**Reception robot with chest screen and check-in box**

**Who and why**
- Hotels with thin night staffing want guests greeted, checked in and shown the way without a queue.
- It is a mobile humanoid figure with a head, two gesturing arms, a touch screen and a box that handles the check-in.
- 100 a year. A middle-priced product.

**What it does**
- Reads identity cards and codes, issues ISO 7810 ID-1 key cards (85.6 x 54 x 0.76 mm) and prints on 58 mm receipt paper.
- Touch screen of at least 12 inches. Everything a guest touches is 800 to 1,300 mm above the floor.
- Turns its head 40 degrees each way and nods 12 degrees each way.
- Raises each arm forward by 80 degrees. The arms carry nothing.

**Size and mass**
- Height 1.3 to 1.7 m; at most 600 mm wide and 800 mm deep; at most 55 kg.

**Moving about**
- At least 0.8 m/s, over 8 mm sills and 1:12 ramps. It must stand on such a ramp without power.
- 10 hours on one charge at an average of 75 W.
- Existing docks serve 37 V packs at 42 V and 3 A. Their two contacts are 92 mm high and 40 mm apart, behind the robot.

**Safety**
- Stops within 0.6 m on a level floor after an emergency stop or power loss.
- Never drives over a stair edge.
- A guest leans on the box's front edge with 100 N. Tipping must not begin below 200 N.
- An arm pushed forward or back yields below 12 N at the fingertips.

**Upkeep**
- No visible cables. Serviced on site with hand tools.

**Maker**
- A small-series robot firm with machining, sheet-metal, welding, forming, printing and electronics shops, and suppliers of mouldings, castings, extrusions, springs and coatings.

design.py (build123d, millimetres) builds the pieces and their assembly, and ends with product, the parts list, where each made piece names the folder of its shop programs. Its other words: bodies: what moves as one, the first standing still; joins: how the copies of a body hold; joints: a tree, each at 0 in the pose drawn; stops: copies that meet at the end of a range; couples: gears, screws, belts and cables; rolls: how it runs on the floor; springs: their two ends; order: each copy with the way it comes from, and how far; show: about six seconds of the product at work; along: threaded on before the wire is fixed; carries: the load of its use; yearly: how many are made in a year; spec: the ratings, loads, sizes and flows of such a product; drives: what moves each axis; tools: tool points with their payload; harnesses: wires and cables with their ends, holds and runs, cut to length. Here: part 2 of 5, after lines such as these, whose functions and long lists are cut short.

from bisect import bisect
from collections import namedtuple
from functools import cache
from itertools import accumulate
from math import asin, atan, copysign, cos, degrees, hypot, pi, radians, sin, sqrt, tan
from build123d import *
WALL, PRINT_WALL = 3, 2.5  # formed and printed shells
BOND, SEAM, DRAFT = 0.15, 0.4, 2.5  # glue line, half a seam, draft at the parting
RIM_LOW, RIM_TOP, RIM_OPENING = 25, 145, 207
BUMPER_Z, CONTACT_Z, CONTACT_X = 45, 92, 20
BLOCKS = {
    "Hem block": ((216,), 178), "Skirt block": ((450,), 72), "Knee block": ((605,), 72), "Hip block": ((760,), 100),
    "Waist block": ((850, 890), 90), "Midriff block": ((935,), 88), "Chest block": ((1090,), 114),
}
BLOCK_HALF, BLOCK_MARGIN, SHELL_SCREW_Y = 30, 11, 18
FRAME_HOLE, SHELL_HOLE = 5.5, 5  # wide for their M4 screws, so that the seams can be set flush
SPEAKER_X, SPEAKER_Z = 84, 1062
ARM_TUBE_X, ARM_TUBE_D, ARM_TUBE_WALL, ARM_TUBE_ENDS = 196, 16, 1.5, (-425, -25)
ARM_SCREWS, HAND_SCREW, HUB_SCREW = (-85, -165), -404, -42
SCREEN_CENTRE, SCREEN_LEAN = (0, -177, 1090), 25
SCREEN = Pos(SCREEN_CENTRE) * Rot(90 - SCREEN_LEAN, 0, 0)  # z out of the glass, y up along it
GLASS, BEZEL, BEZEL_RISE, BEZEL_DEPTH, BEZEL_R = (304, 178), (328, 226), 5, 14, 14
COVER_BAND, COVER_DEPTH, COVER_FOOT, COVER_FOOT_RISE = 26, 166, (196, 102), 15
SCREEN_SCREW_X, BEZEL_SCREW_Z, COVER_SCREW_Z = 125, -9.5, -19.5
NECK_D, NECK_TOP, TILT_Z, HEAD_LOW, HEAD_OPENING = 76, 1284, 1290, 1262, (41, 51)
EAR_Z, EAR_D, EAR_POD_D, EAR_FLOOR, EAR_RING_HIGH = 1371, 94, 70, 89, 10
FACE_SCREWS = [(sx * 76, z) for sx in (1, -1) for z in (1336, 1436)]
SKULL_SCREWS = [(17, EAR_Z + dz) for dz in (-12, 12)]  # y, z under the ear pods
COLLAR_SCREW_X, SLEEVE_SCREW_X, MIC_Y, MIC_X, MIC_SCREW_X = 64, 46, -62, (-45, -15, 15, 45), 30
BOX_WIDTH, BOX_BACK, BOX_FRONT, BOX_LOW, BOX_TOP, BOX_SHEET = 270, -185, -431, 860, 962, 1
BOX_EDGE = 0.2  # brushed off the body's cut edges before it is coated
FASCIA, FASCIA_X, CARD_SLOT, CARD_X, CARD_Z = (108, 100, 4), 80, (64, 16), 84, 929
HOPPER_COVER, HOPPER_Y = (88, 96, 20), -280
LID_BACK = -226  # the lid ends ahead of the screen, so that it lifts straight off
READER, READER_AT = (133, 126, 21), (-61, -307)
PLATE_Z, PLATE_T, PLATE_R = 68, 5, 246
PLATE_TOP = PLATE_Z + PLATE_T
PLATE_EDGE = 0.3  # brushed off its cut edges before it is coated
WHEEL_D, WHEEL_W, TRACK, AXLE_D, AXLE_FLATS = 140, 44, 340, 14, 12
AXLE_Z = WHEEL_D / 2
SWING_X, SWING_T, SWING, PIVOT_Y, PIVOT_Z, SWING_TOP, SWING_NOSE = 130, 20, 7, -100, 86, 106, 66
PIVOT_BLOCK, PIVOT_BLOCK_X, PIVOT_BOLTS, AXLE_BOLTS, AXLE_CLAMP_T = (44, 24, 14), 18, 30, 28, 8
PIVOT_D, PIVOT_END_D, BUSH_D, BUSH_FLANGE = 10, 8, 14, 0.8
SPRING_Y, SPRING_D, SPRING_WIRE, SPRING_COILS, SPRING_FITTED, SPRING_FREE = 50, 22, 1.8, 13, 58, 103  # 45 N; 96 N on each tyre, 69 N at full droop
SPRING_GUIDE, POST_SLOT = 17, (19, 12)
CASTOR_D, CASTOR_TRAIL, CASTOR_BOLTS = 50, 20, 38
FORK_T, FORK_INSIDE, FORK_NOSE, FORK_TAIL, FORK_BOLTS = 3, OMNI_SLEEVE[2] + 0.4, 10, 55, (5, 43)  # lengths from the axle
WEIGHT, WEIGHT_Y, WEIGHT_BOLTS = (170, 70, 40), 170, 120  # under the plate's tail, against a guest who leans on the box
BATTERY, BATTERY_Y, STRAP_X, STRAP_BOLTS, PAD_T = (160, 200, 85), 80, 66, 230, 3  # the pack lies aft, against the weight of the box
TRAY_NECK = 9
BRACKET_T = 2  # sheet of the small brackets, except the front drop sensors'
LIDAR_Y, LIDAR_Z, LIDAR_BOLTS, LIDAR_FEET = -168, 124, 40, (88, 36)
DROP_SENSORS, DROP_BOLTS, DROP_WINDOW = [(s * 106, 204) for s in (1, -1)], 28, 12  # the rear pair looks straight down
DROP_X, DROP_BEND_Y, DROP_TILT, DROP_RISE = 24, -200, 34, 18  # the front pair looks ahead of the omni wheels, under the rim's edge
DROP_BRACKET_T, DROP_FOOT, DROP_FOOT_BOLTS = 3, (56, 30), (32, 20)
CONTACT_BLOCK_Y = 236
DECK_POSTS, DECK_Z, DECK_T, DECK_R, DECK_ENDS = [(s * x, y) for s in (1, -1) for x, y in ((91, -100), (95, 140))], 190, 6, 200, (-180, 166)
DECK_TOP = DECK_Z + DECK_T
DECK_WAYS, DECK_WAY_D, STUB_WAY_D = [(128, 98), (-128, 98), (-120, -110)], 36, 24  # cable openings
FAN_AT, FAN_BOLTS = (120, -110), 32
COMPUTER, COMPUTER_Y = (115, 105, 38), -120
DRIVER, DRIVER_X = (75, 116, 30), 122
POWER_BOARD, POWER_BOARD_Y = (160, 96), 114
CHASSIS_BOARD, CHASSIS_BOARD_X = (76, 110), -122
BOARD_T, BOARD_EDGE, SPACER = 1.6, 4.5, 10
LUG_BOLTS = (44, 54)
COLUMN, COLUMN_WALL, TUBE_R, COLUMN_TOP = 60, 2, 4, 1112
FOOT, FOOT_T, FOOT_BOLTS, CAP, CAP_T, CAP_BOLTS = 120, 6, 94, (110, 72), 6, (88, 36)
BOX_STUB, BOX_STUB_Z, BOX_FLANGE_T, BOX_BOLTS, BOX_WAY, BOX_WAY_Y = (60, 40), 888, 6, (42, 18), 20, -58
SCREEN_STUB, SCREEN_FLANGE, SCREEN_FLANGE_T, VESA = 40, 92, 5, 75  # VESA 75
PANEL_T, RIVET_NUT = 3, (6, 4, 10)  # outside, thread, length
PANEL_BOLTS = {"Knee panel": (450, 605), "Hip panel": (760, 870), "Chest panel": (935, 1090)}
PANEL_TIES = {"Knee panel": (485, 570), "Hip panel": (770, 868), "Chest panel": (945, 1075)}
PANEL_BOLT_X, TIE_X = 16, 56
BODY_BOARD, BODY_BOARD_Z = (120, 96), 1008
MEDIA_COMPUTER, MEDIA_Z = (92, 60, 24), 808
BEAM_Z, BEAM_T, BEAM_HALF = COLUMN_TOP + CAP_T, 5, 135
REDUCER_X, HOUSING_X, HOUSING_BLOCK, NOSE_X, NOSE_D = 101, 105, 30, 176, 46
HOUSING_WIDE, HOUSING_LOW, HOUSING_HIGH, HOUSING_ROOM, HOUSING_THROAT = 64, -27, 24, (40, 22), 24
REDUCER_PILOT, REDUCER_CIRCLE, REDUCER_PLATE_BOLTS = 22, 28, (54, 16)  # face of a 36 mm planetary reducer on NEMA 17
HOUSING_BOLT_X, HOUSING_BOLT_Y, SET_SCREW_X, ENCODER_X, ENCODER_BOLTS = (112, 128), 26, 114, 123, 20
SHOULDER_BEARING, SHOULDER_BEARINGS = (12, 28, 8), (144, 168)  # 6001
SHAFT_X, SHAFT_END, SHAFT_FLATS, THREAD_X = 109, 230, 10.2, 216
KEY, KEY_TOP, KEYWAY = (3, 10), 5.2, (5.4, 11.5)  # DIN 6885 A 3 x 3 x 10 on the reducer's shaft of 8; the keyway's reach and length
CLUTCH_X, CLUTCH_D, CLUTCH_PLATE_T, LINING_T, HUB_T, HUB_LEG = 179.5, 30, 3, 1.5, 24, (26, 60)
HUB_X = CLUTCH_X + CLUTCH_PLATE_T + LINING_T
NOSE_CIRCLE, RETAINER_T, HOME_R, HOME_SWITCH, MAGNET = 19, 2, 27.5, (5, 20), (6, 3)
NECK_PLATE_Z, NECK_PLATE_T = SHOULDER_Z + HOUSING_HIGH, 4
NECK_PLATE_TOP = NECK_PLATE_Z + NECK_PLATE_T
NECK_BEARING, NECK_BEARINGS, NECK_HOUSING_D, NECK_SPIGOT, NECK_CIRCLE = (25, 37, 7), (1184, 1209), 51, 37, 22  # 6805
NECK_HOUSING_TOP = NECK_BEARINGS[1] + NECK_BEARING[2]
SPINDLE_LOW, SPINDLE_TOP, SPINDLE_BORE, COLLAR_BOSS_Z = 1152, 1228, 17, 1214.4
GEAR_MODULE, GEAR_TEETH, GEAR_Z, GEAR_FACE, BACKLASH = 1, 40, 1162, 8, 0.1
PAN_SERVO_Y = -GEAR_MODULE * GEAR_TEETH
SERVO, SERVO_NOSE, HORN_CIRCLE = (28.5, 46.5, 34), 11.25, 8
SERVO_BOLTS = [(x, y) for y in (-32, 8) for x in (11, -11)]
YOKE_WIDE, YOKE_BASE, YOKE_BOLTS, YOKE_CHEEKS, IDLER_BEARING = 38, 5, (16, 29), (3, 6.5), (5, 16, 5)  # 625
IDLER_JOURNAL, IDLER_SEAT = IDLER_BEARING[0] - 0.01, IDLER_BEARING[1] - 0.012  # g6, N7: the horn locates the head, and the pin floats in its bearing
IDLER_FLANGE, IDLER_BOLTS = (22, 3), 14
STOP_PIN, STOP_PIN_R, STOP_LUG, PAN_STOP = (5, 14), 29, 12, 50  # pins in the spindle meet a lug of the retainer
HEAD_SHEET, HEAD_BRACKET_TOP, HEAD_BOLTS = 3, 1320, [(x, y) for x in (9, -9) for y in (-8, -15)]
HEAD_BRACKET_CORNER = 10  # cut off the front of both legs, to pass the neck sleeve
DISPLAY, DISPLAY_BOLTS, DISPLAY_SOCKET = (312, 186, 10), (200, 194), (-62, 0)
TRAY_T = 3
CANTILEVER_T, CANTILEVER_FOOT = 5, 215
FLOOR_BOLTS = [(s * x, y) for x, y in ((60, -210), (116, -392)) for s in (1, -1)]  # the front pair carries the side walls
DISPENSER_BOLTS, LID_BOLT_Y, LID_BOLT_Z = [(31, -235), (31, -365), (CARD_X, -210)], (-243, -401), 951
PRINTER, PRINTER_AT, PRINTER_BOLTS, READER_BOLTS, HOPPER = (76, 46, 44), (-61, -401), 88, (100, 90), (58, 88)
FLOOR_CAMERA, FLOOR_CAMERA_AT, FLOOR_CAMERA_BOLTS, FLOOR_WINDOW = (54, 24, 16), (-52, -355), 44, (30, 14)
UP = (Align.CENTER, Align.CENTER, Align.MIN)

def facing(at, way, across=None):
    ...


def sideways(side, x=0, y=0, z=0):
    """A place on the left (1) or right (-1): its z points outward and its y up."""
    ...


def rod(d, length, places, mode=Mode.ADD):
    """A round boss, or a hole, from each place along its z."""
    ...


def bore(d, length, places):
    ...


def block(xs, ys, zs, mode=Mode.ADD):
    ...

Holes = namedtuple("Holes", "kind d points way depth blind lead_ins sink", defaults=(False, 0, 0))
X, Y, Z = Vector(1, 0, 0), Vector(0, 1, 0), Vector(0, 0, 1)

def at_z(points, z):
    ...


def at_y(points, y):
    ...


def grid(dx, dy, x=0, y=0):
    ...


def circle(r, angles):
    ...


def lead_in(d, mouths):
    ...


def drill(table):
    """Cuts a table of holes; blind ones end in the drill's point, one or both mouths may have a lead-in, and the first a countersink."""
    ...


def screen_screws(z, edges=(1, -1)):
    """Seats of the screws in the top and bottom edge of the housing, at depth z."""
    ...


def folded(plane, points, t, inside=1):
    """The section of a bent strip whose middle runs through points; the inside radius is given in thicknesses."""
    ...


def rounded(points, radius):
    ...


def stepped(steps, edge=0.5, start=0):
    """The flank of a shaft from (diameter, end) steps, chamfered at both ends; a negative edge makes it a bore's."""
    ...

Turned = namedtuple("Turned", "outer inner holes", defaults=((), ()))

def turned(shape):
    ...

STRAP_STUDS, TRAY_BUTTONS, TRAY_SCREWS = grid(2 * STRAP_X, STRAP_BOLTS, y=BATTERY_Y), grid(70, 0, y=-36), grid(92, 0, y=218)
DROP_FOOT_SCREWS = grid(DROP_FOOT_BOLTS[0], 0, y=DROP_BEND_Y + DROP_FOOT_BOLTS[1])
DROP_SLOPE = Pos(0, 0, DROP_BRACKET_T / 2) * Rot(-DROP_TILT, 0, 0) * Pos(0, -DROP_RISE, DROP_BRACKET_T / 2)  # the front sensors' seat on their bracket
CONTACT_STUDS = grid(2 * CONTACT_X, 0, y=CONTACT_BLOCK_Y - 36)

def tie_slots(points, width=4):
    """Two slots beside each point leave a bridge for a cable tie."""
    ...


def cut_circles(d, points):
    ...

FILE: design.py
def make_wheel_fork():
    """The axle's nut draws the cheeks on to the omni wheel's sleeve."""
    side, mid, axle = (FORK_INSIDE + FORK_T) / 2, FORK_T / 2, CASTOR_D / 2 - PLATE_Z
    low = axle - FORK_NOSE
    with BuildPart() as fork:
        extrude(folded(Plane.XZ, [(-side, low - 1), (-side, -mid), (side, -mid), (side, low - 1)], FORK_T), amount=FORK_TAIL + 1, both=True)
        with BuildSketch(Plane.YZ):
            add(rounded([(-FORK_NOSE, 10), (-FORK_NOSE, low), (FORK_NOSE, low), (FORK_TAIL, -22), (FORK_TAIL, 10)], 8))
        extrude(amount=side + FORK_T, both=True, mode=Mode.INTERSECT)
        bore(5.5, FORK_T, [(0, y, -FORK_T) for y in FORK_BOLTS])
        bore(6.4, 2 * side + FORK_T, [facing((-side - mid, 0, axle), X)])
    return fork.part


COUNTERWEIGHT_HOLES = [Holes("tap", 5, at_y(grid(0, WEIGHT_BOLTS, y=WEIGHT[0] / 2), WEIGHT[2] / 2), -Y, 13, True)]


def make_counterweight():
    with BuildPart() as weight:
        Box(*WEIGHT[1:], WEIGHT[0], align=UP)
        chamfer(weight.edges(), PLATE_EDGE)  # brushed
        drill(COUNTERWEIGHT_HOLES)
    return weight.part


DROP_SEATS = [DROP_SLOPE * Pos(p) for p in grid(2 * DROP_X, 0)]
SENSOR_BRACKET_HOLES = [Holes("tap", 3, [(seat * Pos(p)).position for seat in DROP_SEATS for p in grid(DROP_BOLTS, 0)], -Plane(DROP_SLOPE).z_dir, DROP_BRACKET_T)]


def make_sensor_bracket():
    """Its foot lies between the legs of the lidar's bracket."""
    mid, wide, (ahead, up) = DROP_BRACKET_T / 2, 2 * DROP_X + DROP_BOLTS + 12, circle(2 * DROP_RISE, [DROP_TILT])[0]
    with BuildPart() as bracket:
        extrude(folded(Plane.YZ, [(DROP_FOOT[1], mid), (0, mid), (-ahead, mid + up)], DROP_BRACKET_T), amount=wide, both=True)
        with BuildSketch(Plane(DROP_SLOPE)):
            RectangleRounded(wide, DROP_WINDOW + 8, 3)
            Rectangle(DROP_FOOT[0], DROP_RISE + DROP_FOOT[1], align=(Align.CENTER, Align.MIN))
        extrude(amount=DROP_FOOT[1], both=True, mode=Mode.INTERSECT)
        bore(DROP_WINDOW, DROP_BRACKET_T, [seat * Pos(0, 0, -DROP_BRACKET_T) for seat in DROP_SEATS])
        bore(4.5, DROP_BRACKET_T, [(x, y - DROP_BEND_Y, 0) for x, y in DROP_FOOT_SCREWS])
        drill(SENSOR_BRACKET_HOLES)
    return bracket.part


AXLE_SEAT = AXLE_Z + AXLE_FLATS / 2 - PIVOT_Z
AXLE_JAW = AXLE_SEAT - AXLE_FLATS + 0.3  # the clamp bears on the flat, 0.3 short of the arm
SWING_ARM_HOLES = [Holes("ream", BUSH_D, [(0, 0, SWING_T)], -Z, SWING_T, lead_ins=2),
                   Holes("tap", 6, at_y(grid(AXLE_BOLTS, 0, -PIVOT_Y, SWING_T / 2), AXLE_JAW), Y, 14, True)]
SPRING_SEAT = Plane((SPRING_Y - PIVOT_Y + 1, SWING_TOP - PIVOT_Z, SWING_T / 2), x_dir=X, z_dir=Y)
SWING_CORNER = 3.4
SWING_CHIN = round((PLATE_TOP - PIVOT_Z + SWING_CORNER + (SWING_NOSE - PIVOT_Y - SWING_CORNER) * sin(radians(SWING))) / cos(radians(SWING)) - SWING_CORNER, 1)


def swing_arm_outline():
    """Seen from the side, about the pivot. The nose meets the base plate at full droop."""
    top, nose, axle, slot = SWING_TOP - PIVOT_Z, SWING_NOSE - PIVOT_Y, -PIVOT_Y, AXLE_D / 2 + 0.1
    return rounded([(-12, -12), (axle - 45, -12), (axle - 22, AXLE_JAW), (axle - slot, AXLE_JAW), (axle - slot, AXLE_SEAT), (axle + slot, AXLE_SEAT),
                    (axle + slot, AXLE_JAW), (axle + 22, AXLE_JAW), (axle + 28, SWING_CHIN), (nose, SWING_CHIN), (nose, top), (-12, top)], SWING_CORNER)


def post_slot():
    with BuildSketch(SPRING_SEAT) as slot:
        SlotOverall(*POST_SLOT)
    return slot.sketch


def make_swing_arm():
    with BuildPart() as arm:
        extrude(swing_arm_outline(), amount=SWING_T, dir=Z)
        extrude(post_slot(), amount=SWING_TOP - PIVOT_Z, dir=-Y, mode=Mode.SUBTRACT)
        drill(SWING_ARM_HOLES)
    return arm.part


AXLE_CLAMP_HOLES = [Holes("drill", 6.6, at_z(grid(AXLE_BOLTS, 0), AXLE_CLAMP_T), -Z, AXLE_CLAMP_T)]


def make_axle_clamp():
    with BuildPart() as clamp:
        with BuildSketch():
            RectangleRounded(AXLE_BOLTS + 18, SWING_T, 3)
        extrude(amount=AXLE_CLAMP_T)
        drill(AXLE_CLAMP_HOLES)
    return clamp.part


PIVOT_BLOCK_HOLES = [Holes("ream", PIVOT_END_D, [(0, PIVOT_Z - PLATE_TOP, PIVOT_BLOCK[2])], -Z, PIVOT_BLOCK[2], lead_ins=2),
                     Holes("tap", 4, [(0, PIVOT_BLOCK[1], PIVOT_BLOCK[2] / 2)], -Y, 8),
                     Holes("drill", 5.5, at_y(grid(PIVOT_BOLTS, 0, y=PIVOT_BLOCK[2] / 2), PIVOT_BLOCK[1]), -Y, PIVOT_BLOCK[1])]


def pivot_block_outline():
    half, high = PIVOT_BLOCK[0] / 2, PIVOT_BLOCK[1]
    return rounded([(half, 0), (half, high), (-half, high), (-half, 0)], 1.5)


def make_pivot_block():
    with BuildPart() as pivot:
        extrude(pivot_block_outline(), amount=PIVOT_BLOCK[2], dir=Z)
        drill(PIVOT_BLOCK_HOLES)
    return pivot.part


BUMP_Z = round(PIVOT_Z + (SWING_TOP - PIVOT_Z) / cos(radians(SWING)) + (SPRING_Y - PIVOT_Y + SPRING_GUIDE / 2) * tan(radians(SWING)), 1)  # the post's shoulder ends the bump travel
SPRING_POST_TOP = SWING_TOP + SPRING_FITTED + 4
DECK_POST_L, RIM_POST_L = DECK_Z - PLATE_TOP, RIM_TOP - WALL - PLATE_TOP


def tapped_ends(d, length, depth):
    return [Holes("tap", d, [(0, 0, length)], -Z, depth, True), Holes("tap", d, [(0, 0, 0)], Z, depth, True)]


PIVOT_SPAN, PIVOT_END = 2 * PIVOT_BLOCK_X - PIVOT_BLOCK[2], 12  # the blocks stand against the pin's shoulders, which leaves the arm 0.2 a side
PIVOT_PIN = Turned(stepped([(PIVOT_END_D - 0.03, PIVOT_END), (PIVOT_D - 0.04, PIVOT_END + PIVOT_SPAN), (PIVOT_END_D - 0.03, 2 * PIVOT_END + PIVOT_SPAN)]))
PIVOT_BUSH = Turned(stepped([(18, BUSH_FLANGE), (BUSH_D + 0.04, 10)], 0.3), stepped([(PIVOT_D + 0.04, 10)], -0.3))  # pressing closes the bore by 0.03
SPRING_POST = Turned(stepped([(SPRING_D + 4, 4), (SPRING_GUIDE, SPRING_POST_TOP - BUMP_Z), (10, SPRING_POST_TOP - PLATE_TOP)]), (), tapped_ends(5, SPRING_POST_TOP - PLATE_TOP, 10)[:1])
TRAY_BUTTON_L = 5
TRAY_BUTTON = Turned(stepped([(18, TRAY_BUTTON_L - BRACKET_T - 0.4), (TRAY_NECK, TRAY_BUTTON_L)], 0.3), (), [Holes("drill", 5.5, [(0, 0, TRAY_BUTTON_L)], -Z, TRAY_BUTTON_L)])
DECK_POST = Turned(stepped([(16, DECK_POST_L)]), (), tapped_ends(6, DECK_POST_L, 14))
RIM_POST = Turned(stepped([(12, RIM_POST_L)]), (), tapped_ends(5, RIM_POST_L, 12))
CONTACT_HEAD, CONTACT_WALL, CONTACT_THREAD = 20, 10, (29, 44)
CHARGING_CONTACT = Turned(stepped([(16, CONTACT_HEAD), (5, CONTACT_THREAD[0] - 2), (3.8, CONTACT_THREAD[0]), (5, CONTACT_THREAD[1])]))  # it meets the dock's sprung plate


def make_pivot_pin():
    return turned(PIVOT_PIN)


def make_tray_button():
    return turned(TRAY_BUTTON)


def make_pivot_bush():
    return turned(PIVOT_BUSH)


def make_spring_post():
    return turned(SPRING_POST)


def make_deck_post():
    return turned(DECK_POST)


def make_rim_post():
    return turned(RIM_POST)


def make_charging_contact():
    return turned(CHARGING_CONTACT)


def ring(outside, inside, high):
    with BuildPart() as plain:
        Cylinder(outside / 2, high, align=UP)
        Hole(inside / 2)
    return plain.part


def make_wheel_spring():
    return ring(SPRING_D, SPRING_D - 2 * SPRING_WIRE, SPRING_FITTED)


TRAY_TOP, CONTACT_FOOT = PLATE_TOP + BRACKET_T, 5


def make_contact_block():
    high = CONTACT_Z - TRAY_TOP
    with BuildPart() as carrier:
        block((-33, 33), (-CONTACT_WALL, 0), (0, high + 11))
        block((-33, 33), (-44, 0), (0, CONTACT_FOOT))
        block((-3, 3), (-32, 0), (0, high + 6))
        bore(5.3, CONTACT_WALL, [facing(p, -Y) for p in at_y(grid(2 * CONTACT_X, 0, y=high), 0)])
        bore(4.5, CONTACT_FOOT, [(x, y - CONTACT_BLOCK_Y, 0) for x, y in CONTACT_STUDS])
    return carrier.part


STRAP_WIDE, STRAP_HIGH = 20, BATTERY[2] + 0.7 * PAD_T + BRACKET_T


def make_battery_tray():
    """A drawer for the pack and its charging contacts. Its forks slide under two buttons and two screws hold its tail,
    so it leaves rearward once the backs of skirt and rim are off and its three plugs are pulled."""
    side, mid, end = BATTERY[0] / 2 + 1.5 * BRACKET_T, BRACKET_T / 2, STRAP_BOLTS / 2 + 10
    own = lambda points: [(x, y - BATTERY_Y) for x, y in points]
    with BuildPart() as tray:
        extrude(folded(Plane.XZ, [(-side, 14), (-side, mid), (side, mid), (side, 14)], BRACKET_T), amount=end, both=True)
        with BuildSketch():
            RectangleRounded(112, CONTACT_BLOCK_Y - BATTERY_Y, 6, align=(Align.CENTER, Align.MIN))
        extrude(amount=BRACKET_T)
        with BuildSketch():
            for x, y in own(TRAY_BUTTONS):
                with Locations((x, -end)):
                    SlotCenterToCenter(2 * (end + y) + 1, TRAY_NECK + 0.6, rotation=90)
                    Rectangle(TRAY_NECK + 1, TRAY_NECK + 1, rotation=45)
        extrude(amount=BRACKET_T, mode=Mode.SUBTRACT)
        bore(5.5, BRACKET_T, at_z(own(TRAY_SCREWS), 0))
        bore(4, BRACKET_T, at_z(own(STRAP_STUDS + CONTACT_STUDS), 0))
    return tray.part


def top_hat(half, high, foot):
    leg, mid = half + BRACKET_T / 2, BRACKET_T / 2
    return folded(Plane.XZ, [(-foot, mid), (-leg, mid), (-leg, high - mid), (leg, high - mid), (leg, mid), (foot, mid)], BRACKET_T)


def make_battery_strap():
    with BuildPart() as strap:
        extrude(top_hat(BATTERY[1] / 2 + 0.5, STRAP_HIGH, STRAP_BOLTS / 2 + 8), amount=STRAP_WIDE / 2, both=True)
        bore(4.8, BRACKET_T, at_z(grid(STRAP_BOLTS, 0), 0))
    return strap.part


def make_battery_pad():
    with BuildPart() as pad:
        with BuildSketch():
            RectangleRounded(STRAP_WIDE, BATTERY[1] - 20, 2)
        extrude(amount=PAD_T)
    return pad.part


def make_lidar_bracket():
    high = LIDAR_Z - PLATE_TOP
    with BuildPart() as bracket:
        extrude(top_hat(31, high, LIDAR_FEET[0] / 2 + 8), amount=28, both=True)
        bore(4.8, BRACKET_T, at_z(grid(*LIDAR_FEET), 0))
        bore(3.4, high, at_z(grid(LIDAR_BOLTS, LIDAR_BOLTS), 0))
    return bracket.part


def board_screws(size, x=0, y=0):
    return grid(size[0] - 2 * BOARD_EDGE, size[1] - 2 * BOARD_EDGE, x, y)


POWER_BOARD_SCREWS = board_screws(POWER_BOARD) + grid(0, POWER_BOARD[1] - 2 * BOARD_EDGE)
DECK_SPACERS = [(x, y + POWER_BOARD_Y) for x, y in POWER_BOARD_SCREWS] + board_screws(CHASSIS_BOARD, CHASSIS_BOARD_X)
COMPUTER_SCREWS = grid(COMPUTER[0] + 14, 70, y=COMPUTER_Y)
DRIVER_SCREWS = grid(44, DRIVER[1] + 14, DRIVER_X)
LUG_SCREWS = [(s * BLOCKS["Hem block"][1], y) for s in (1, -1) for y in LUG_BOLTS]
FAN_SCREWS = grid(FAN_BOLTS, FAN_BOLTS, *FAN_AT)
DECK_TIES = [(72, 20), (72, -50)]
DECK_HOLES = [Holes("tap", d, at_z(points, DECK_T), -Z, DECK_T) for d, points in ((4, COMPUTER_SCREWS + DRIVER_SCREWS + LUG_SCREWS), (3, DECK_SPACERS + FAN_SCREWS))]


def make_deck():
    with BuildPart() as deck:
        with BuildSketch():
            Circle(DECK_R)
            with Locations((0, sum(DECK_ENDS) / 2)):
                Rectangle(3 * DECK_R, DECK_ENDS[1] - DECK_ENDS[0], mode=Mode.INTERSECT)
            cut_circles(9, grid(FOOT_BOLTS, FOOT_BOLTS))
            cut_circles(6.6, DECK_POSTS)
            cut_circles(DECK_WAY_D, DECK_WAYS + [FAN_AT])
            tie_slots(DECK_TIES, 6)
        extrude(amount=DECK_T)
        drill(DECK_HOLES)
    return deck.part


def make_skirt_lug():
    mid, screw = BRACKET_T / 2, BLOCKS["Hem block"][0][0] - DECK_TOP
    with BuildPart() as lug:
        extrude(folded(Plane.YZ, [(mid, screw + 9), (mid, mid), (LUG_BOLTS[1] - BLOCK_HALF + 7, mid)], BRACKET_T), amount=10, both=True)
        bore(4.5, BRACKET_T, [(0, y - BLOCK_HALF, 0) for y in LUG_BOLTS])
        bore(FRAME_HOLE, BRACKET_T, [facing((0, 0, screw), Y)])
    return lug.part


# ---------------------------------------------------------------- column
def tube_section(wide, high):
    with BuildSketch() as section:
        RectangleRounded(wide, high, TUBE_R)
        RectangleRounded(wide - 2 * COLUMN_WALL, high - 2 * COLUMN_WALL, TUBE_R - COLUMN_WALL, mode=Mode.SUBTRACT)
    return section.sketch


COLUMN_LOW = DECK_TOP + FOOT_T
PANEL_SCREWS = [p for heights in PANEL_BOLTS.values() for z in heights for p in grid(2 * PANEL_BOLT_X, 0, y=z)]
COLUMN_HOLES = [Holes("drill", RIVET_NUT[0], [(x, COLUMN / 2, z - COLUMN_LOW) for x, z in PANEL_SCREWS], -Y, COLUMN_WALL)]
BOX_STUB_L = -BOX_BACK - BOX_FLANGE_T - COLUMN / 2
BOX_STUB_HOLES = [Holes("drill", STUB_WAY_D, [(BOX_STUB[0] / 2, 0, -BOX_WAY_Y - COLUMN / 2)], -X, COLUMN_WALL)]
SCREEN_STUB_END = (SCREEN * Pos(0, 0, -COVER_BAND - SCREEN_FLANGE_T)).position
SCREEN_STUB_L = -SCREEN_STUB_END.Y - COLUMN / 2
COLUMN_CAP_HOLES = [Holes("tap", 6, at_z(grid(*CAP_BOLTS), CAP_T), -Z, CAP_T)]
BOX_FLANGE_HOLES = [Holes("tap", 5, at_z(grid(*BOX_BOLTS), BOX_FLANGE_T), -Z, BOX_FLANGE_T)]
SCREEN_FLANGE_HOLES = [Holes("tap", 4, at_z(grid(VESA, VESA), SCREEN_FLANGE_T), -Z, SCREEN_FLANGE_T)]


def make_column():
    with BuildPart() as column:
        extrude(tube_section(COLUMN, COLUMN), amount=COLUMN_TOP - COLUMN_LOW)
        drill(COLUMN_HOLES)
    return column.part


def make_box_stub():
    with BuildPart() as stub:
        extrude(tube_section(*BOX_STUB), amount=BOX_STUB_L)
        drill(BOX_STUB_HOLES)
    return stub.part


def make_screen_stub():
    with BuildPart() as stub:
        extrude(tube_section(SCREEN_STUB, SCREEN_STUB), amount=SCREEN_STUB_L + SCREEN_STUB)
        split(bisect_by=Plane(Pos(0, 0, SCREEN_STUB_L) * Rot(-SCREEN_LEAN, 0, 0)), keep=Keep.BOTTOM)
    return stub.part


def make_column_foot():
    with BuildPart() as foot:
        with BuildSketch():
            RectangleRounded(FOOT, FOOT, 12)
            cut_circles(9, grid(FOOT_BOLTS, FOOT_BOLTS))
            cut_circles(40, [(0, 0)])
        extrude(amount=FOOT_T)
    return foot.part


def flange(size, thick, way, holes):
    with BuildPart() as plate:
        with BuildSketch():
            RectangleRounded(*size, TUBE_R)
            cut_circles(way, [(0, 0)])
        extrude(amount=thick)
        drill(holes)
    return plate.part


def make_column_cap():
    return flange(CAP, CAP_T, 40, COLUMN_CAP_HOLES)


def make_box_flange():
    return flange(BOX_STUB, BOX_FLANGE_T, BOX_WAY, BOX_FLANGE_HOLES)


def make_screen_flange():
    return flange((SCREEN_FLANGE, SCREEN_FLANGE), SCREEN_FLANGE_T, 26, SCREEN_FLANGE_HOLES)


PANEL_BLOCKS = {"Knee panel": ("Skirt block", "Knee block"), "Hip panel": ("Hip block", "Waist block"), "Chest panel": ("Midriff block", "Chest block")}
MEDIA_SCREWS = grid(70, MEDIA_COMPUTER[1] + 12, y=MEDIA_Z)
BODY_SPACERS = board_screws(BODY_BOARD, y=BODY_BOARD_Z)
SPEAKER_SCREWS = grid(2 * SPEAKER_X, 48, y=SPEAKER_Z)
HIP_PANEL_HOLES, CHEST_PANEL_HOLES = ([Holes("tap", 3, [(x, z - PANEL_BOLTS[name][0], PANEL_T) for x, z in points], -Z, PANEL_T)]
                                      for name, points in (("Hip panel", MEDIA_SCREWS), ("Chest panel", BODY_SPACERS + SPEAKER_SCREWS)))


def block_screws(*names):
    return [p for name in names for z in BLOCKS[name][0] for p in grid(2 * BLOCKS[name][1], 0, y=z)]


def panel(name, window, holes=(), wings=0):
    """A plate on the column's back, with an arm to each seam block and bridges for the harnesses."""
    low, high = PANEL_BOLTS[name][0], BLOCKS[PANEL_BLOCKS[name][1]][0][-1]
    own = lambda points: [(x, z - low) for x, z in points]
    with BuildPart() as plate:
        with BuildSketch() as blank:
            with Locations((0, (high - low) / 2)):
                Rectangle(2 * TIE_X + 26, high - low + 20)
            for heights, x in (BLOCKS[b] for b in PANEL_BLOCKS[name]):
                with Locations(*[(0, z - low) for z in heights]):
                    Rectangle(2 * x + 14, 20)
            if wings:
                with Locations((0, high + 10 - low - wings / 2)):
                    Rectangle(2 * SPEAKER_X + 36, wings)
            fillet(blank.vertices(), 3)
            with Locations((0, (sum(PANEL_BOLTS[name]) / 2 - low))):
                RectangleRounded(*window, 10, mode=Mode.SUBTRACT)
            cut_circles(4.5, own(p for z in PANEL_BOLTS[name] for p in grid(2 * PANEL_BOLT_X, 0, y=z)))
            cut_circles(FRAME_HOLE, own(block_screws(*PANEL_BLOCKS[name])))
            tie_slots(own(p for z in PANEL_TIES[name] for p in grid(2 * TIE_X, 0, y=z)))
        extrude(amount=PANEL_T)
        drill(holes)
    return plate.part


def make_knee_panel():
    return panel("Knee panel", (76, 120))


def make_hip_panel():
    return panel("Hip panel", (50, 70), HIP_PANEL_HOLES)


def make_chest_panel():
    return panel("Chest panel", (76, 80), CHEST_PANEL_HOLES, wings=70)


# ---------------------------------------------------------------- shoulder; z runs outward along the axis
BEAM_SCREWS = [p for x in HOUSING_BOLT_X for p in grid(2 * x, 2 * HOUSING_BOLT_Y)]


def make_shoulder_beam():
    with BuildPart() as beam:
        with BuildSketch():
            RectangleRounded(2 * BEAM_HALF, HOUSING_WIDE + 4, 4)
            cut_circles(6.6, grid(*CAP_BOLTS))
        extrude(amount=BEAM_T)
        drill(SHOULDER_BEAM_HOLES)
    return beam.part


SHOULDER_BEAM_HOLES = [Holes("drill", 4.5, at_z(BEAM_SCREWS, BEAM_T), -Z, BEAM_T)]
HOUSING_L, SEAT_DEPTH = NOSE_X - HOUSING_X, NOSE_X - SHOULDER_BEARINGS[0]
RETAINER_SCREWS = circle(NOSE_CIRCLE, (30, 150, 270))
SHOULDER_HOUSING_HOLES = [
    Holes("tap", 3, at_z(RETAINER_SCREWS, HOUSING_L), -Z, 8, True),
    Holes("tap", 4, at_z(grid(*REDUCER_PLATE_BOLTS), 0), Z, 10, True),
    Holes("tap", 4, [(s * HOUSING_BOLT_Y, HOUSING_LOW, x - HOUSING_X) for s in (1, -1) for x in HOUSING_BOLT_X], Y, 9, True),
    Holes("tap", 4, [(s * HOUSING_BOLT_Y, HOUSING_HIGH, HOUSING_BOLT_X[1] - HOUSING_X) for s in (1, -1)], -Y, 9.5, True),
    *(Holes("drill", 6.5, [(s * HOUSING_WIDE / 2, 0, SET_SCREW_X - HOUSING_X)], -X * s, 14) for s in (1, -1)),  # a key reaches the set screw from the back
    *(Holes("drill", 6.5, [(s * HOUSING_WIDE / 2, 0, ENCODER_X - HOUSING_X)], -X * s, 14) for s in (1, -1)),
    *(Holes("tap", 2.5, [(s * HOUSING_WIDE / 2, y, ENCODER_X - HOUSING_X) for _, y in grid(0, ENCODER_BOLTS)], -X * s, 6, True) for s in (1, -1)),
]


def housing_outline():
    half = HOUSING_WIDE / 2
    return rounded([(half, HOUSING_LOW), (half, HOUSING_HIGH), (-half, HOUSING_HIGH), (-half, HOUSING_LOW)], 2)


def make_shoulder_housing():
    with BuildPart() as housing:
        extrude(housing_outline(), amount=HOUSING_BLOCK, dir=Z)
        Cylinder(NOSE_D / 2, HOUSING_L, align=UP)
        bore(HOUSING_THROAT, HOUSING_L, [Pos()])
        bore(*HOUSING_ROOM, [Pos()])
        bore(SHOULDER_BEARING[1], SEAT_DEPTH, [(0, 0, HOUSING_L - SEAT_DEPTH)])  # H7
        mouths = housing.edges().filter_by(GeomType.CIRCLE).filter_by(lambda e: e.radius > 10).group_by(Axis.Z)
        chamfer(mouths[0] + mouths[-1], 0.5)
        drill(SHOULDER_HOUSING_HOLES)
    return housing.part


REDUCER_PLATE_T, REDUCER_SPIGOT = HOUSING_X - REDUCER_X, (HOUSING_ROOM[0] - 0.1, HOUSING_X - REDUCER_X + 2)
REDUCER_SCREWS = circle(REDUCER_CIRCLE / 2, (45, 135, 225, 315))
REDUCER_PLATE_HOLES = [Holes("drill", 3.4, at_z(REDUCER_SCREWS, REDUCER_SPIGOT[1]), -Z, REDUCER_SPIGOT[1]),
                       Holes("drill", 4.5, at_z(grid(*REDUCER_PLATE_BOLTS), REDUCER_PLATE_T), -Z, REDUCER_PLATE_T)]


def reducer_plate_outline():
    half = HOUSING_WIDE / 2
    return rounded([(half, -23), (half, 23), (-half, 23), (-half, -23)], 8)


def make_reducer_plate():
    with BuildPart() as plate:
        extrude(reducer_plate_outline(), amount=REDUCER_PLATE_T, dir=Z)
        rod(*REDUCER_SPIGOT, [Pos()])
        Hole(REDUCER_PILOT / 2)
        chamfer(plate.edges().group_by(Axis.Z)[-1], 0.5)
        drill(REDUCER_PLATE_HOLES)
    return plate.part


SHAFT_STEPS = [(18, ENCODER_X + 2), (15, SHOULDER_BEARINGS[0]), (12.01, NOSE_X), (11.95, THREAD_X), (8, THREAD_X + 3), (10, SHAFT_END)]
SHOULDER_SHAFT = Turned(stepped([(d, x - SHAFT_X) for d, x in SHAFT_STEPS], 1), (),
                        [Holes("ream", 8, [(0, 0, 0)], Z, 13, True), Holes("tap", 4, [(9, 0, SET_SCREW_X - SHAFT_X)], -X, 6)])
FLAT_START = CLUTCH_X - 0.5 - SHAFT_X


def make_shoulder_shaft():
    """The reducer's key drives it, and the set screw only keeps that key from rocking; two flats drive the clutch plates."""
    with BuildPart() as shaft:
        add(turned(SHOULDER_SHAFT))
        block((0, KEYWAY[0]), (-KEY[0] / 2, KEY[0] / 2), (0, KEYWAY[1]), Mode.SUBTRACT)
        for s in (1, -1):
            block((s * SHAFT_FLATS / 2, s * 10), (-10, 10), (FLAT_START, SHAFT_END), Mode.SUBTRACT)
    return shaft.part


def spacer_ring(outside, inside, length):
    return Turned(stepped([(outside, length)], 0.3), stepped([(inside, length)], 0))


BEARING_GAP = SHOULDER_BEARINGS[1] - SHOULDER_BEARINGS[0] - SHOULDER_BEARING[2]
OUTER_SPACER, INNER_SPACER, CLUTCH_SPACER = spacer_ring(27.8, 24, BEARING_GAP), spacer_ring(15.5, 12.2, BEARING_GAP), spacer_ring(15.5, 12.2, CLUTCH_X - NOSE_X)


def make_outer_spacer():
    return turned(OUTER_SPACER)


def make_inner_spacer():
    return turned(INNER_SPACER)


def make_clutch_spacer():
    return turned(CLUTCH_SPACER)


SHOULDER_RETAINER_HOLES = [Holes("drill", 3.4, at_z(RETAINER_SCREWS, RETAINER_T), -Z, RETAINER_T)]


def make_shoulder_retainer():
    with BuildPart() as retainer:
        add(ring(NOSE_D - 0.6, HOUSING_THROAT, RETAINER_T))
        drill(SHOULDER_RETAINER_HOLES)
    return retainer.part


def clutch_hole(stock=0):
    """Broached to 0.03 over the shaft's flats: half a degree of play."""
    with BuildSketch() as hole:
        Circle(SHOULDER_BEARING[0] / 2 - stock)
        Rectangle(SHAFT_FLATS + 0.03 - 2 * stock, CLUTCH_D, mode=Mode.INTERSECT)
    return hole.sketch


def make_clutch_plate(stock=0):
    with BuildPart() as plate:
        Cylinder(CLUTCH_D / 2, CLUTCH_PLATE_T, align=UP)
        extrude(clutch_hole(stock), amount=CLUTCH_PLATE_T, mode=Mode.SUBTRACT)
    return plate.part


def make_clutch_lining():
    return ring(CLUTCH_D, 12.4, LINING_T)

HUB_WALL = (HUB_LEG[0] - ARM_TUBE_D) / 2
ARM_HUB_HOLES = [Holes("ream", 12, [(0, 0, HUB_T)], -Z, HUB_T, lead_ins=2),
                 Holes("ream", ARM_TUBE_D + 0.03, [(0, -HUB_LEG[1], ARM_TUBE_X - HUB_X)], Y, HUB_LEG[1] + ARM_TUBE_ENDS[1] + 0.5, True, 1),
                 Holes("drill", 4.5, [(HUB_LEG[0] / 2, HUB_SCREW, ARM_TUBE_X - HUB_X)], -X, HUB_WALL + 1),
                 Holes("tap", 4, [(-HUB_LEG[0] / 2, HUB_SCREW, ARM_TUBE_X - HUB_X)], X, HUB_WALL + 1)]


def arm_hub_outline():
    with BuildSketch() as shape:
        Circle(HUB_LEG[0] / 2)
        Rectangle(*HUB_LEG, align=(Align.CENTER, Align.MAX))
        fillet(shape.vertices().group_by(Axis.Y)[0], 2)
    return shape.sketch


def make_arm_hub():
    with BuildPart() as hub:
        extrude(arm_hub_outline(), amount=HUB_T)
        drill(ARM_HUB_HOLES)
    return hub.part


ARM_TUBE_L = ARM_TUBE_ENDS[1] - ARM_TUBE_ENDS[0]
ARM_TUBE_HOLES = [Holes("drill", 4.1, [(0, ARM_TUBE_D / 2, HUB_SCREW - ARM_TUBE_ENDS[0])], -Y, ARM_TUBE_D),
                  Holes("drill", 3.4, [(0, ARM_TUBE_D / 2, z - ARM_TUBE_ENDS[0]) for z in ARM_SCREWS], -Y, ARM_TUBE_D),
                  Holes("tap", 3, [(-ARM_TUBE_D / 2, 0, HAND_SCREW - ARM_TUBE_ENDS[0])], X, ARM_TUBE_D)]


def make_arm_tube():
    with BuildPart() as tube:
        add(ring(ARM_TUBE_D, ARM_TUBE_D - 2 * ARM_TUBE_WALL, ARM_TUBE_L))
        drill(ARM_TUBE_HOLES)
    return tube.part


# ---------------------------------------------------------------- neck
PAN_SERVO = facing((0, PAN_SERVO_Y, NECK_PLATE_TOP), -Z, -Y)
TILT_SERVO = sideways(1, SERVO[2] / 2, 0, TILT_Z)
PAN_SERVO_SCREWS = [tuple((PAN_SERVO * Pos(x, y)).position)[:2] for x, y in SERVO_BOLTS]
NECK_SCREWS, NECK_RETAINER_SCREWS = circle(NECK_CIRCLE, (45, 135, 225, 315)), circle(NECK_CIRCLE, (90, 210, 330))
NECK_PLATE_SCREWS = grid(2 * HOUSING_BOLT_X[1], 2 * HOUSING_BOLT_Y)
HORN_SCREWS = circle(HORN_CIRCLE, (0, 90, 180, 270))
NECK_PLATE_HOLES = [Holes(kind, d, at_z(points, NECK_PLATE_T), -Z, NECK_PLATE_T) for kind, d, points in
                    (("drill", 3.4, NECK_SCREWS), ("drill", 2.7, PAN_SERVO_SCREWS), ("tap", 4, grid(2 * COLLAR_SCREW_X, 0)))]
NECK_TIE = (88, 12)


def make_neck_plate():
    half = HOUSING_WIDE / 2 + 1
    with BuildPart() as plate:
        with BuildSketch():
            add(rounded([(BEAM_HALF, -half), (BEAM_HALF, half), (-BEAM_HALF, half), (-BEAM_HALF, -half), (-18, -half), (-18, -57), (40, -57), (40, -half)], 5))
            cut_circles(NECK_SPIGOT + 0.2, [(0, 0)])
            cut_circles(21.5, [(0, PAN_SERVO_Y)])
            cut_circles(4.5, NECK_PLATE_SCREWS)
            tie_slots([NECK_TIE])
        extrude(amount=NECK_PLATE_T)
        drill(NECK_PLATE_HOLES)
    return plate.part


NECK_HOUSING_L, GEAR_TIP_D = NECK_HOUSING_TOP - NECK_PLATE_TOP, GEAR_MODULE * (GEAR_TEETH + 2)
GEAR_PIN_Z, GEAR_DIMPLE = SPINDLE_LOW + 5, 1  # the gear's set screw tightens into a drilled dimple
NECK_HOUSING = Turned(stepped([(NECK_SPIGOT, 0), (NECK_HOUSING_D, NECK_HOUSING_L)], start=-2),
                      stepped([(33, NECK_BEARINGS[0] - NECK_PLATE_TOP), (NECK_BEARING[1], NECK_HOUSING_L)], -0.5, start=-2),  # H7
                      [Holes("tap", 3, at_z(NECK_SCREWS, 0), Z, 8, True), Holes("tap", 3, at_z(NECK_RETAINER_SCREWS, NECK_HOUSING_L), -Z, 8, True)])
NECK_BEARING_GAP = NECK_BEARINGS[1] - NECK_BEARINGS[0] - NECK_BEARING[2]  # both spacers are faced to it as a pair
NECK_SPACER = spacer_ring(36.8, 33, NECK_BEARING_GAP)
# Its ends touch the inner rings only, and its thicker middle keeps it centred in the neck spacer until the spindle is in
SPINDLE_SPACER = Turned(stepped([(28, 2), (32, NECK_BEARING_GAP - 2), (28, NECK_BEARING_GAP)], 0.3), stepped([(NECK_BEARING[0] + 0.2, NECK_BEARING_GAP)], -0.3))
STOP_PINS = circle(STOP_PIN_R, [270 + s * (PAN_STOP + degrees(asin((STOP_LUG + STOP_PIN[0]) / 2 / STOP_PIN_R))) for s in (1, -1)])
SPINDLE = Turned(stepped([(68, 6), (28, SPINDLE_TOP - NECK_HOUSING_TOP), (25.01, SPINDLE_TOP - NECK_BEARINGS[0]), (24.96, SPINDLE_TOP - SPINDLE_LOW)]),
                 stepped([(SPINDLE_BORE, SPINDLE_TOP - SPINDLE_LOW)], -1),  # z runs down from the flange
                 [Holes("tap", 3, at_z(grid(*YOKE_BOLTS), 0), Z, 6), Holes("drill", 4.1, [(0, -12.5, SPINDLE_TOP - GEAR_PIN_Z)], Y, GEAR_DIMPLE, True),
                  Holes("ream", STOP_PIN[0] - 0.02, at_z(STOP_PINS, 0), Z, 6)])
SPINDLE_GEAR = Turned(stepped([(36, GEAR_Z - SPINDLE_LOW), (GEAR_TIP_D, GEAR_Z + GEAR_FACE - SPINDLE_LOW), (28, NECK_BEARINGS[0] - SPINDLE_LOW)], 0.3),
                      stepped([(25, NECK_BEARINGS[0] - SPINDLE_LOW)], -0.3), [Holes("tap", 4, [(0, 18, GEAR_PIN_Z - SPINDLE_LOW)], -Y, 6)])
SERVO_GEAR_L = NECK_PLATE_TOP - 2 - GEAR_Z
SERVO_GEAR = Turned(stepped([(GEAR_TIP_D, GEAR_FACE), (20, SERVO_GEAR_L)], 0.3), (),
                    [Holes("drill", 8, [(0, 0, SERVO_GEAR_L)], -Z, SERVO_GEAR_L), Holes("drill", 2.2, at_z(HORN_SCREWS, SERVO_GEAR_L), -Z, SERVO_GEAR_L)])


def tooth_gaps(z):
    """The gaps between involute teeth of 20 degrees, a tooth on +X."""
    pitch, pressure = GEAR_MODULE * GEAR_TEETH / 2, radians(20)
    base, root = pitch * cos(pressure), pitch - 1.25 * GEAR_MODULE

    def flank(r, s):
        roll = sqrt(max(r * r / base ** 2 - 1, 0))
        half = (pi * GEAR_MODULE / 2 + BACKLASH) / (2 * pitch) + roll - atan(roll) - tan(pressure) + pressure
        return r * cos(half), s * r * sin(half)

    radii = [root + k * 0.6 * GEAR_MODULE for k in range(5)]
    with BuildSketch() as gap:
        with BuildLine():
            for s in (1, -1):
                Spline([flank(r, s) for r in radii])
            for r in (radii[0], radii[-1]):
                Line(flank(r, 1), flank(r, -1))
        make_face()
    with BuildSketch(Plane.XY.offset(z)) as gaps:
        with PolarLocations(0, GEAR_TEETH, start_angle=180 / GEAR_TEETH):
            add(gap.sketch)
    return gaps.sketch


def make_neck_housing():
    return turned(NECK_HOUSING)


def make_neck_spacer():
    return turned(NECK_SPACER)


def make_spindle_spacer():
    return turned(SPINDLE_SPACER)


def make_spindle():
    return turned(SPINDLE)


def make_spindle_gear():
    with BuildPart() as gear:
        add(turned(SPINDLE_GEAR))
        extrude(tooth_gaps(GEAR_Z - SPINDLE_LOW), amount=GEAR_FACE, dir=Z, mode=Mode.SUBTRACT)
    return gear.part


def make_servo_gear():
    with BuildPart() as gear:
        add(turned(SERVO_GEAR))
        extrude(tooth_gaps(0), amount=GEAR_FACE, dir=Z, mode=Mode.SUBTRACT)
    return gear.part


NECK_RETAINER_HOLES = [Holes("drill", 3.4, at_z(NECK_RETAINER_SCREWS, RETAINER_T), -Z, RETAINER_T)]


def make_neck_retainer():
    with BuildPart() as retainer:
        with BuildSketch():
            Circle(NECK_HOUSING_D / 2)
            RectangleRounded(STOP_LUG, STOP_PIN_R + 3, 1, align=(Align.CENTER, Align.MIN))
            cut_circles(33, [(0, 0)])
        extrude(amount=RETAINER_T)
        drill(NECK_RETAINER_HOLES)
    return retainer.part


YOKE_AXIS = TILT_Z - SPINDLE_TOP
YOKE_SIDES = (SERVO[2] / 2 + YOKE_CHEEKS[0], -SERVO[2] / 2 - YOKE_CHEEKS[1])
YOKE_HOLES = [Holes("drill", SPINDLE_BORE, [(0, 0, YOKE_WIDE / 2)], Y, YOKE_BASE),
              Holes("drill", 3.4, at_y(grid(*YOKE_BOLTS, y=YOKE_WIDE / 2), 0), Y, YOKE_BASE),
              *(Holes("drill", 2.7, [(x, YOKE_AXIS + v, YOKE_WIDE / 2 + u) for u, v in SERVO_BOLTS[:2]], -X * s, cheek)
                for s, x, cheek in zip((1, -1), YOKE_SIDES, YOKE_CHEEKS)),
              Holes("drill", 13, [(YOKE_SIDES[1], YOKE_AXIS, YOKE_WIDE / 2)], X, YOKE_CHEEKS[1])]


def yoke_outline():
    inner, short, tall = SERVO[2] / 2 + 0.05, YOKE_AXIS - 24, YOKE_AXIS + 21.5  # the tall cheek stops the bracket 3 degrees past its range
    with BuildSketch() as shape:
        Polygon((YOKE_SIDES[0], 0), (YOKE_SIDES[0], short), (inner, short), (inner, YOKE_BASE), (-inner, YOKE_BASE), (-inner, tall),
                (YOKE_SIDES[1], tall), (YOKE_SIDES[1], 0), align=None)
        fillet(shape.vertices().group_by(Axis.Y)[1], 5.5)
    return shape.sketch


def make_yoke():
    with BuildPart() as yoke:
        extrude(yoke_outline(), amount=YOKE_WIDE)
        seat = [facing((YOKE_SIDES[1], YOKE_AXIS, YOKE_WIDE / 2), X)]
        bore(IDLER_SEAT, IDLER_BEARING[2], seat)
        lead_in(IDLER_SEAT, seat)
        drill(YOKE_HOLES)
    return yoke.part


HORN_X, IDLER_X = SERVO[2] / 2 + 2, YOKE_SIDES[1] - 1  # the bracket clears the cheek by 1; the pin goes in from outside once the horn is screwed on
IDLER_SCREWS = at_z(grid(IDLER_BOLTS, 0), 0)
IDLER_PIN = Turned(stepped([IDLER_FLANGE, (IDLER_JOURNAL, 12.5)], 0.3), (), [Holes("drill", 3.6, IDLER_SCREWS, Z, IDLER_FLANGE[1])])


def make_idler_pin():
    return turned(IDLER_PIN)


def make_head_bracket():
    mid = HEAD_SHEET / 2
    top = HEAD_BRACKET_TOP - TILT_Z - mid
    with BuildPart() as bracket:
        extrude(folded(Plane.XZ.offset(3), [(IDLER_X - mid, -12), (IDLER_X - mid, top), (HORN_X + mid, top), (HORN_X + mid, -12)], HEAD_SHEET), amount=17, both=True)
        chamfer(bracket.edges().group_by(Axis.Z)[0].group_by(Axis.Y)[0], HEAD_BRACKET_CORNER)
        drill(HEAD_BRACKET_HOLES)
    return bracket.part


HEAD_BRACKET_HOLES = [Holes("tap", 3, at_z(HEAD_BOLTS, HEAD_BRACKET_TOP - TILT_Z), -Z, HEAD_SHEET),  # all drilled after bending
                      Holes("drill", 2.2, [(HORN_X + HEAD_SHEET, y, z) for y, z in HORN_SCREWS], -X, HEAD_SHEET),
                      Holes("drill", 6, [(IDLER_X - HEAD_SHEET, 0, 0)], X, HEAD_SHEET),
                      Holes("tap", 3, [(IDLER_X - HEAD_SHEET, y, 0) for y, _, _ in IDLER_SCREWS], X, HEAD_SHEET)]
HEAD_TAB_X = EAR_FLOOR - PRINT_WALL - 0.1
HEAD_PLATE_HOLES = [Holes("drill", 3.4, at_z(HEAD_BOLTS, 0), Z, HEAD_SHEET),
                    *(Holes("tap", 3, [(s * HEAD_TAB_X, y, z - HEAD_BRACKET_TOP) for y, z in SKULL_SCREWS], -X * s, HEAD_SHEET) for s in (1, -1))]
HEAD_TIE_Z = 1352


def make_head_plate():
    mid, low, high = HEAD_SHEET / 2, FACE_SCREWS[0][1] - 6 - HEAD_BRACKET_TOP, FACE_SCREWS[1][1] + 6 - HEAD_BRACKET_TOP
    tab = HEAD_TAB_X - mid
    with BuildPart() as plate:
        extrude(folded(Plane.YZ, [(mid, high), (mid, mid), (-20, mid)], HEAD_SHEET), amount=20, both=True)
        extrude(folded(Plane.XY.offset(EAR_Z - HEAD_BRACKET_TOP), [(-tab, 24), (-tab, mid), (tab, mid), (tab, 24)], HEAD_SHEET), amount=19, both=True)
        with BuildSketch(Plane.XZ):
            with Locations((0, (low + high) / 2)):
                Rectangle(2 * FACE_SCREWS[0][0], high - low)
            with Locations((0, low + 6), (0, high - 6)):
                SlotCenterToCenter(2 * FACE_SCREWS[0][0], 12)
        extrude(amount=-HEAD_SHEET)
        with BuildSketch(Plane.XZ):
            with Locations(*grid(82, 0, y=(low + high) / 2)):
                RectangleRounded(54, high - low - 28, 10)
        extrude(amount=-HEAD_SHEET, mode=Mode.SUBTRACT)
        with BuildSketch(Plane.XZ):
            with Locations(*grid(12, 0, y=HEAD_TIE_Z - HEAD_BRACKET_TOP)):
                SlotOverall(10, 4, rotation=90)
            with Locations(*[(x, z - HEAD_BRACKET_TOP) for x, z in FACE_SCREWS]):
                Circle(1.7)
        extrude(amount=-HEAD_SHEET, mode=Mode.SUBTRACT)
        drill(HEAD_PLATE_HOLES)
    return plate.part


# ---------------------------------------------------------------- screen tray and check-in box
TRAY_HALF = BEZEL[1] / 2 - WALL - 0.4
SCREEN_TRAY_HOLES = [Holes("tap", 3, at_z(grid(*DISPLAY_BOLTS), 0), Z, TRAY_T),
                     *(Holes("tap", 3, [(p.origin.X, BEZEL_RISE + p.z_dir.Y * TRAY_HALF, p.origin.Z + COVER_BAND)], -p.z_dir, TRAY_T + 1)
                       for p in screen_screws(COVER_SCREW_Z) + screen_screws(BEZEL_SCREW_Z, (1,)))]


def screen_tray_blank():
    mid, high = TRAY_T / 2, COVER_BAND - 6.5
    low, top = (BEZEL_RISE + s * (TRAY_HALF - mid) for s in (-1, 1))
    with BuildPart() as tray:
        extrude(folded(Plane.YZ, [(low, high), (low, mid), (top, mid), (top, high)], TRAY_T), amount=SCREEN_SCREW_X + 12, both=True)
        bore(4.5, TRAY_T, at_z(grid(VESA, VESA), 0))
        bore(28, TRAY_T, at_z([DISPLAY_SOCKET], 0))
        with BuildSketch():
            with Locations(*grid(210, 0)):
                RectangleRounded(42, 140, 10)
        extrude(amount=TRAY_T, mode=Mode.SUBTRACT)
    return tray.part


def make_screen_tray():
    with BuildPart() as tray:
        add(screen_tray_blank())
        drill(SCREEN_TRAY_HOLES)
    return tray.part


BOX = Pos(0, BOX_BACK, BOX_LOW)
BOX_DEEP, BOX_HIGH = BOX_BACK - BOX_FRONT, BOX_TOP - BOX_LOW
BOX_SCREWS = grid(*BOX_BOLTS, y=BOX_STUB_Z - BOX_LOW)
LID_SCREWS = [sideways(s, BOX_WIDTH / 2, y - BOX_BACK, LID_BOLT_Z - BOX_LOW) for s in (1, -1) for y in LID_BOLT_Y]
ROOF_SCREWS = [facing(p, Y) for p in at_y(grid(200, 0, y=LID_BOLT_Z - BOX_LOW), 0)]
HOPPER_MAGNETS, PRINTER_SCREWS = grid(HOPPER[0] + 16, 0), grid(PRINTER_BOLTS, 0, *PRINTER_AT)
READER_SOCKET = (READER_AT[0], READER_AT[1] + 20)
FLOOR_CAMERA_SCREWS = grid(FLOOR_CAMERA_BOLTS, 0, *FLOOR_CAMERA_AT)


def in_box(points, z):
    return [(x, y - BOX_BACK, z) for x, y in points]


def make_box_body(edge=BOX_EDGE):
    t, half = BOX_SHEET, BOX_WIDTH / 2
    with BuildPart() as box:
        extrude(folded(Plane.XZ.offset(BOX_DEEP / 2), [(t / 2 - half, 10), (t / 2 - half, t / 2), (half - t / 2, t / 2), (half - t / 2, 10)], t), amount=BOX_DEEP / 2 - 3 * t, both=True)
        extrude(folded(Plane.YZ, [(t / 2 - BOX_DEEP, 10), (t / 2 - BOX_DEEP, t / 2), (-t / 2, t / 2), (-t / 2, 10)], t), amount=half - 3 * t, both=True)
        for s in (1, -1):
            block((s * half, s * (half - t)), (-BOX_DEEP + t + 0.2, -t - 0.2), (3 * t, BOX_HIGH))
        for y in (-t, -BOX_DEEP):
            block((-half, half), (y, y + t), (3 * t, BOX_HIGH))
        bore(BOX_WAY + 2, t, [facing((0, 0, BOX_STUB_Z - BOX_LOW), -Y)])
        with BuildSketch():
            with Locations(*in_box([FLOOR_CAMERA_AT], 0)):
                RectangleRounded(FLOOR_WINDOW[0] + 1, FLOOR_WINDOW[1] + 1, 3)
        extrude(amount=t, mode=Mode.SUBTRACT)
        with BuildSketch(Plane.XZ.offset(BOX_DEEP)):
            with Locations((CARD_X, CARD_Z - BOX_LOW)):
                RectangleRounded(CARD_SLOT[0] + 2, CARD_SLOT[1] + 2, 5)
        extrude(amount=-t, mode=Mode.SUBTRACT)
        if edge:
            panels = box.faces().sort_by(SortBy.AREA)[-10:]  # floor and walls, inside and out
            borders = [e for panel in panels for e in panel.outer_wire().edges() if e.center().Z > 10]
            rim_and_corners = [e for e in borders if e.center().Z > BOX_HIGH - t or abs(e.center().X) > half - t / 2]
            chamfer(rim_and_corners + [e for panel in panels for opening in panel.inner_wires() for e in opening.edges()], edge)
        bore(5.5, t, [facing(p, -Y) for p in at_y(BOX_SCREWS, 0)])
        bore(4.5, t, in_box(FLOOR_BOLTS, 0))
        bore(3.4, t, [place * Pos(0, 0, -t) for place in LID_SCREWS + ROOF_SCREWS])
        bore(3.4, t, in_box(FLOOR_CAMERA_SCREWS, 0))
    return box.part


def make_box_lid():
    t = BOX_SHEET
    side, top, low, under = BOX_WIDTH / 2 - 1.5 * t - 0.1, BOX_HIGH - t / 2, LID_BOLT_Z - BOX_LOW - 7, BOX_HIGH - t
    front, rear, lip = 1.5 * t + 0.3 - BOX_DEEP, LID_BACK - BOX_BACK - t / 2, BOX_HIGH - 14
    with BuildPart() as lid:
        extrude(folded(Plane.XZ.offset(-(front + rear) / 2), [(-side, low), (-side, top), (side, top), (side, low)], t), amount=(rear - front) / 2 - 2.5 * t, both=True)
        extrude(folded(Plane.YZ, [(front, lip), (front, top), (rear, top), (rear, lip)], t), amount=side - 2.5 * t, both=True)
        with BuildSketch(Plane.XY.offset(under)):
            for (x, y), size in (((CARD_X, HOPPER_Y), HOPPER), (PRINTER_AT, PRINTER)):
                with Locations((x, y - BOX_BACK)):
                    RectangleRounded(size[0] + 1.5, size[1] + 1.5, 1)
        extrude(amount=t, mode=Mode.SUBTRACT)
        bore(4.2, t, in_box(PRINTER_SCREWS, under))
        bore(4.2, 3 * t, [place * Pos(0, 0, -3 * t) for place in LID_SCREWS])
        bore(3.4, t, in_box(grid(*READER_BOLTS, *READER_AT), under))
        bore(24, t, in_box([READER_SOCKET], under))
    return lid.part


def make_box_roof():  # it closes the box under the screen
    t = BOX_SHEET
    front, rear, top = LID_BACK - BOX_BACK + t, -1.5 * t, BOX_HIGH - t / 2
    with BuildPart() as roof:
        extrude(folded(Plane.YZ, [(front, BOX_HIGH - 10), (front, top), (rear, top), (rear, LID_BOLT_Z - BOX_LOW - 9)], t), amount=BOX_WIDTH / 2 - t - 0.3, both=True)
        bore(4.2, 3 * t, [place * Pos(0, 0, -3 * t) for place in ROOF_SCREWS])
    return roof.part


BOX_CANTILEVER_HOLES = [Holes("tap", 4, in_box(FLOOR_BOLTS + DISPENSER_BOLTS, 0), Z, CANTILEVER_T),
                        Holes("drill", 5.5, [(x, -BOX_SHEET, z - BOX_SHEET) for x, z in BOX_SCREWS], -Y, CANTILEVER_T),
                        Holes("drill", BOX_WAY, [(0, -BOX_SHEET, BOX_STUB_Z - BOX_LOW - BOX_SHEET)], -Y, CANTILEVER_T)]


def make_box_cantilever():
    mid = CANTILEVER_T / 2
    with BuildPart() as cantilever:
        extrude(folded(Plane.YZ, [(-BOX_SHEET - mid, 56), (-BOX_SHEET - mid, mid), (-CANTILEVER_FOOT, mid)], CANTILEVER_T, 1.5), amount=BOX_WIDTH / 2 - 12, both=True)
        with BuildSketch():
            with Locations((-52, -135), (78, -135)):
                RectangleRounded(64, 110, 12)
        extrude(amount=CANTILEVER_T, mode=Mode.SUBTRACT)
        drill(BOX_CANTILEVER_HOLES)
    return cantilever.part


def make_box_front():
    with BuildPart() as fascia:
        with BuildSketch():
            RectangleRounded(*FASCIA[:2], 5)
            with Locations((CARD_X - FASCIA_X, CARD_Z - (BOX_LOW + BOX_TOP) / 2)):
                RectangleRounded(CARD_SLOT[0] + 0.8, CARD_SLOT[1] + 0.8, 5, mode=Mode.SUBTRACT)
        extrude(amount=FASCIA[2])
    return fascia.part


def make_hopper_cover():
    """Two magnets hold it on the steel lid, so that cards are refilled without a tool."""
    wide, deep, high = HOPPER_COVER
    with BuildPart() as cover:
        with BuildSketch():
            RectangleRounded(wide, deep, 6)
        extrude(amount=high)
        chamfer(cover.edges().group_by(Axis.Z)[-1], 2)
        with BuildSketch():
            RectangleRounded(wide - 2 * PRINT_WALL, deep - 2 * PRINT_WALL, 6 - PRINT_WALL)
        extrude(amount=high - PRINT_WALL, mode=Mode.SUBTRACT)
        rod(11, high - 2.2, at_z(HOPPER_MAGNETS, 0))
        bore(MAGNET[0] + 2 * BOND, MAGNET[1], at_z(HOPPER_MAGNETS, 0))
    return cover.part


# ---------------------------------------------------------------- circuit boards
def bare_board(size, screws, d=3.2):
    with BuildPart() as board:
        with BuildSketch():
            Rectangle(*size)
            cut_circles(d, screws)
        extrude(amount=BOARD_T)
    return board.part


def make_power_board():
    return bare_board(POWER_BOARD, POWER_BOARD_SCREWS)


def make_chassis_board():
    return bare_board(CHASSIS_BOARD, board_screws(CHASSIS_BOARD))
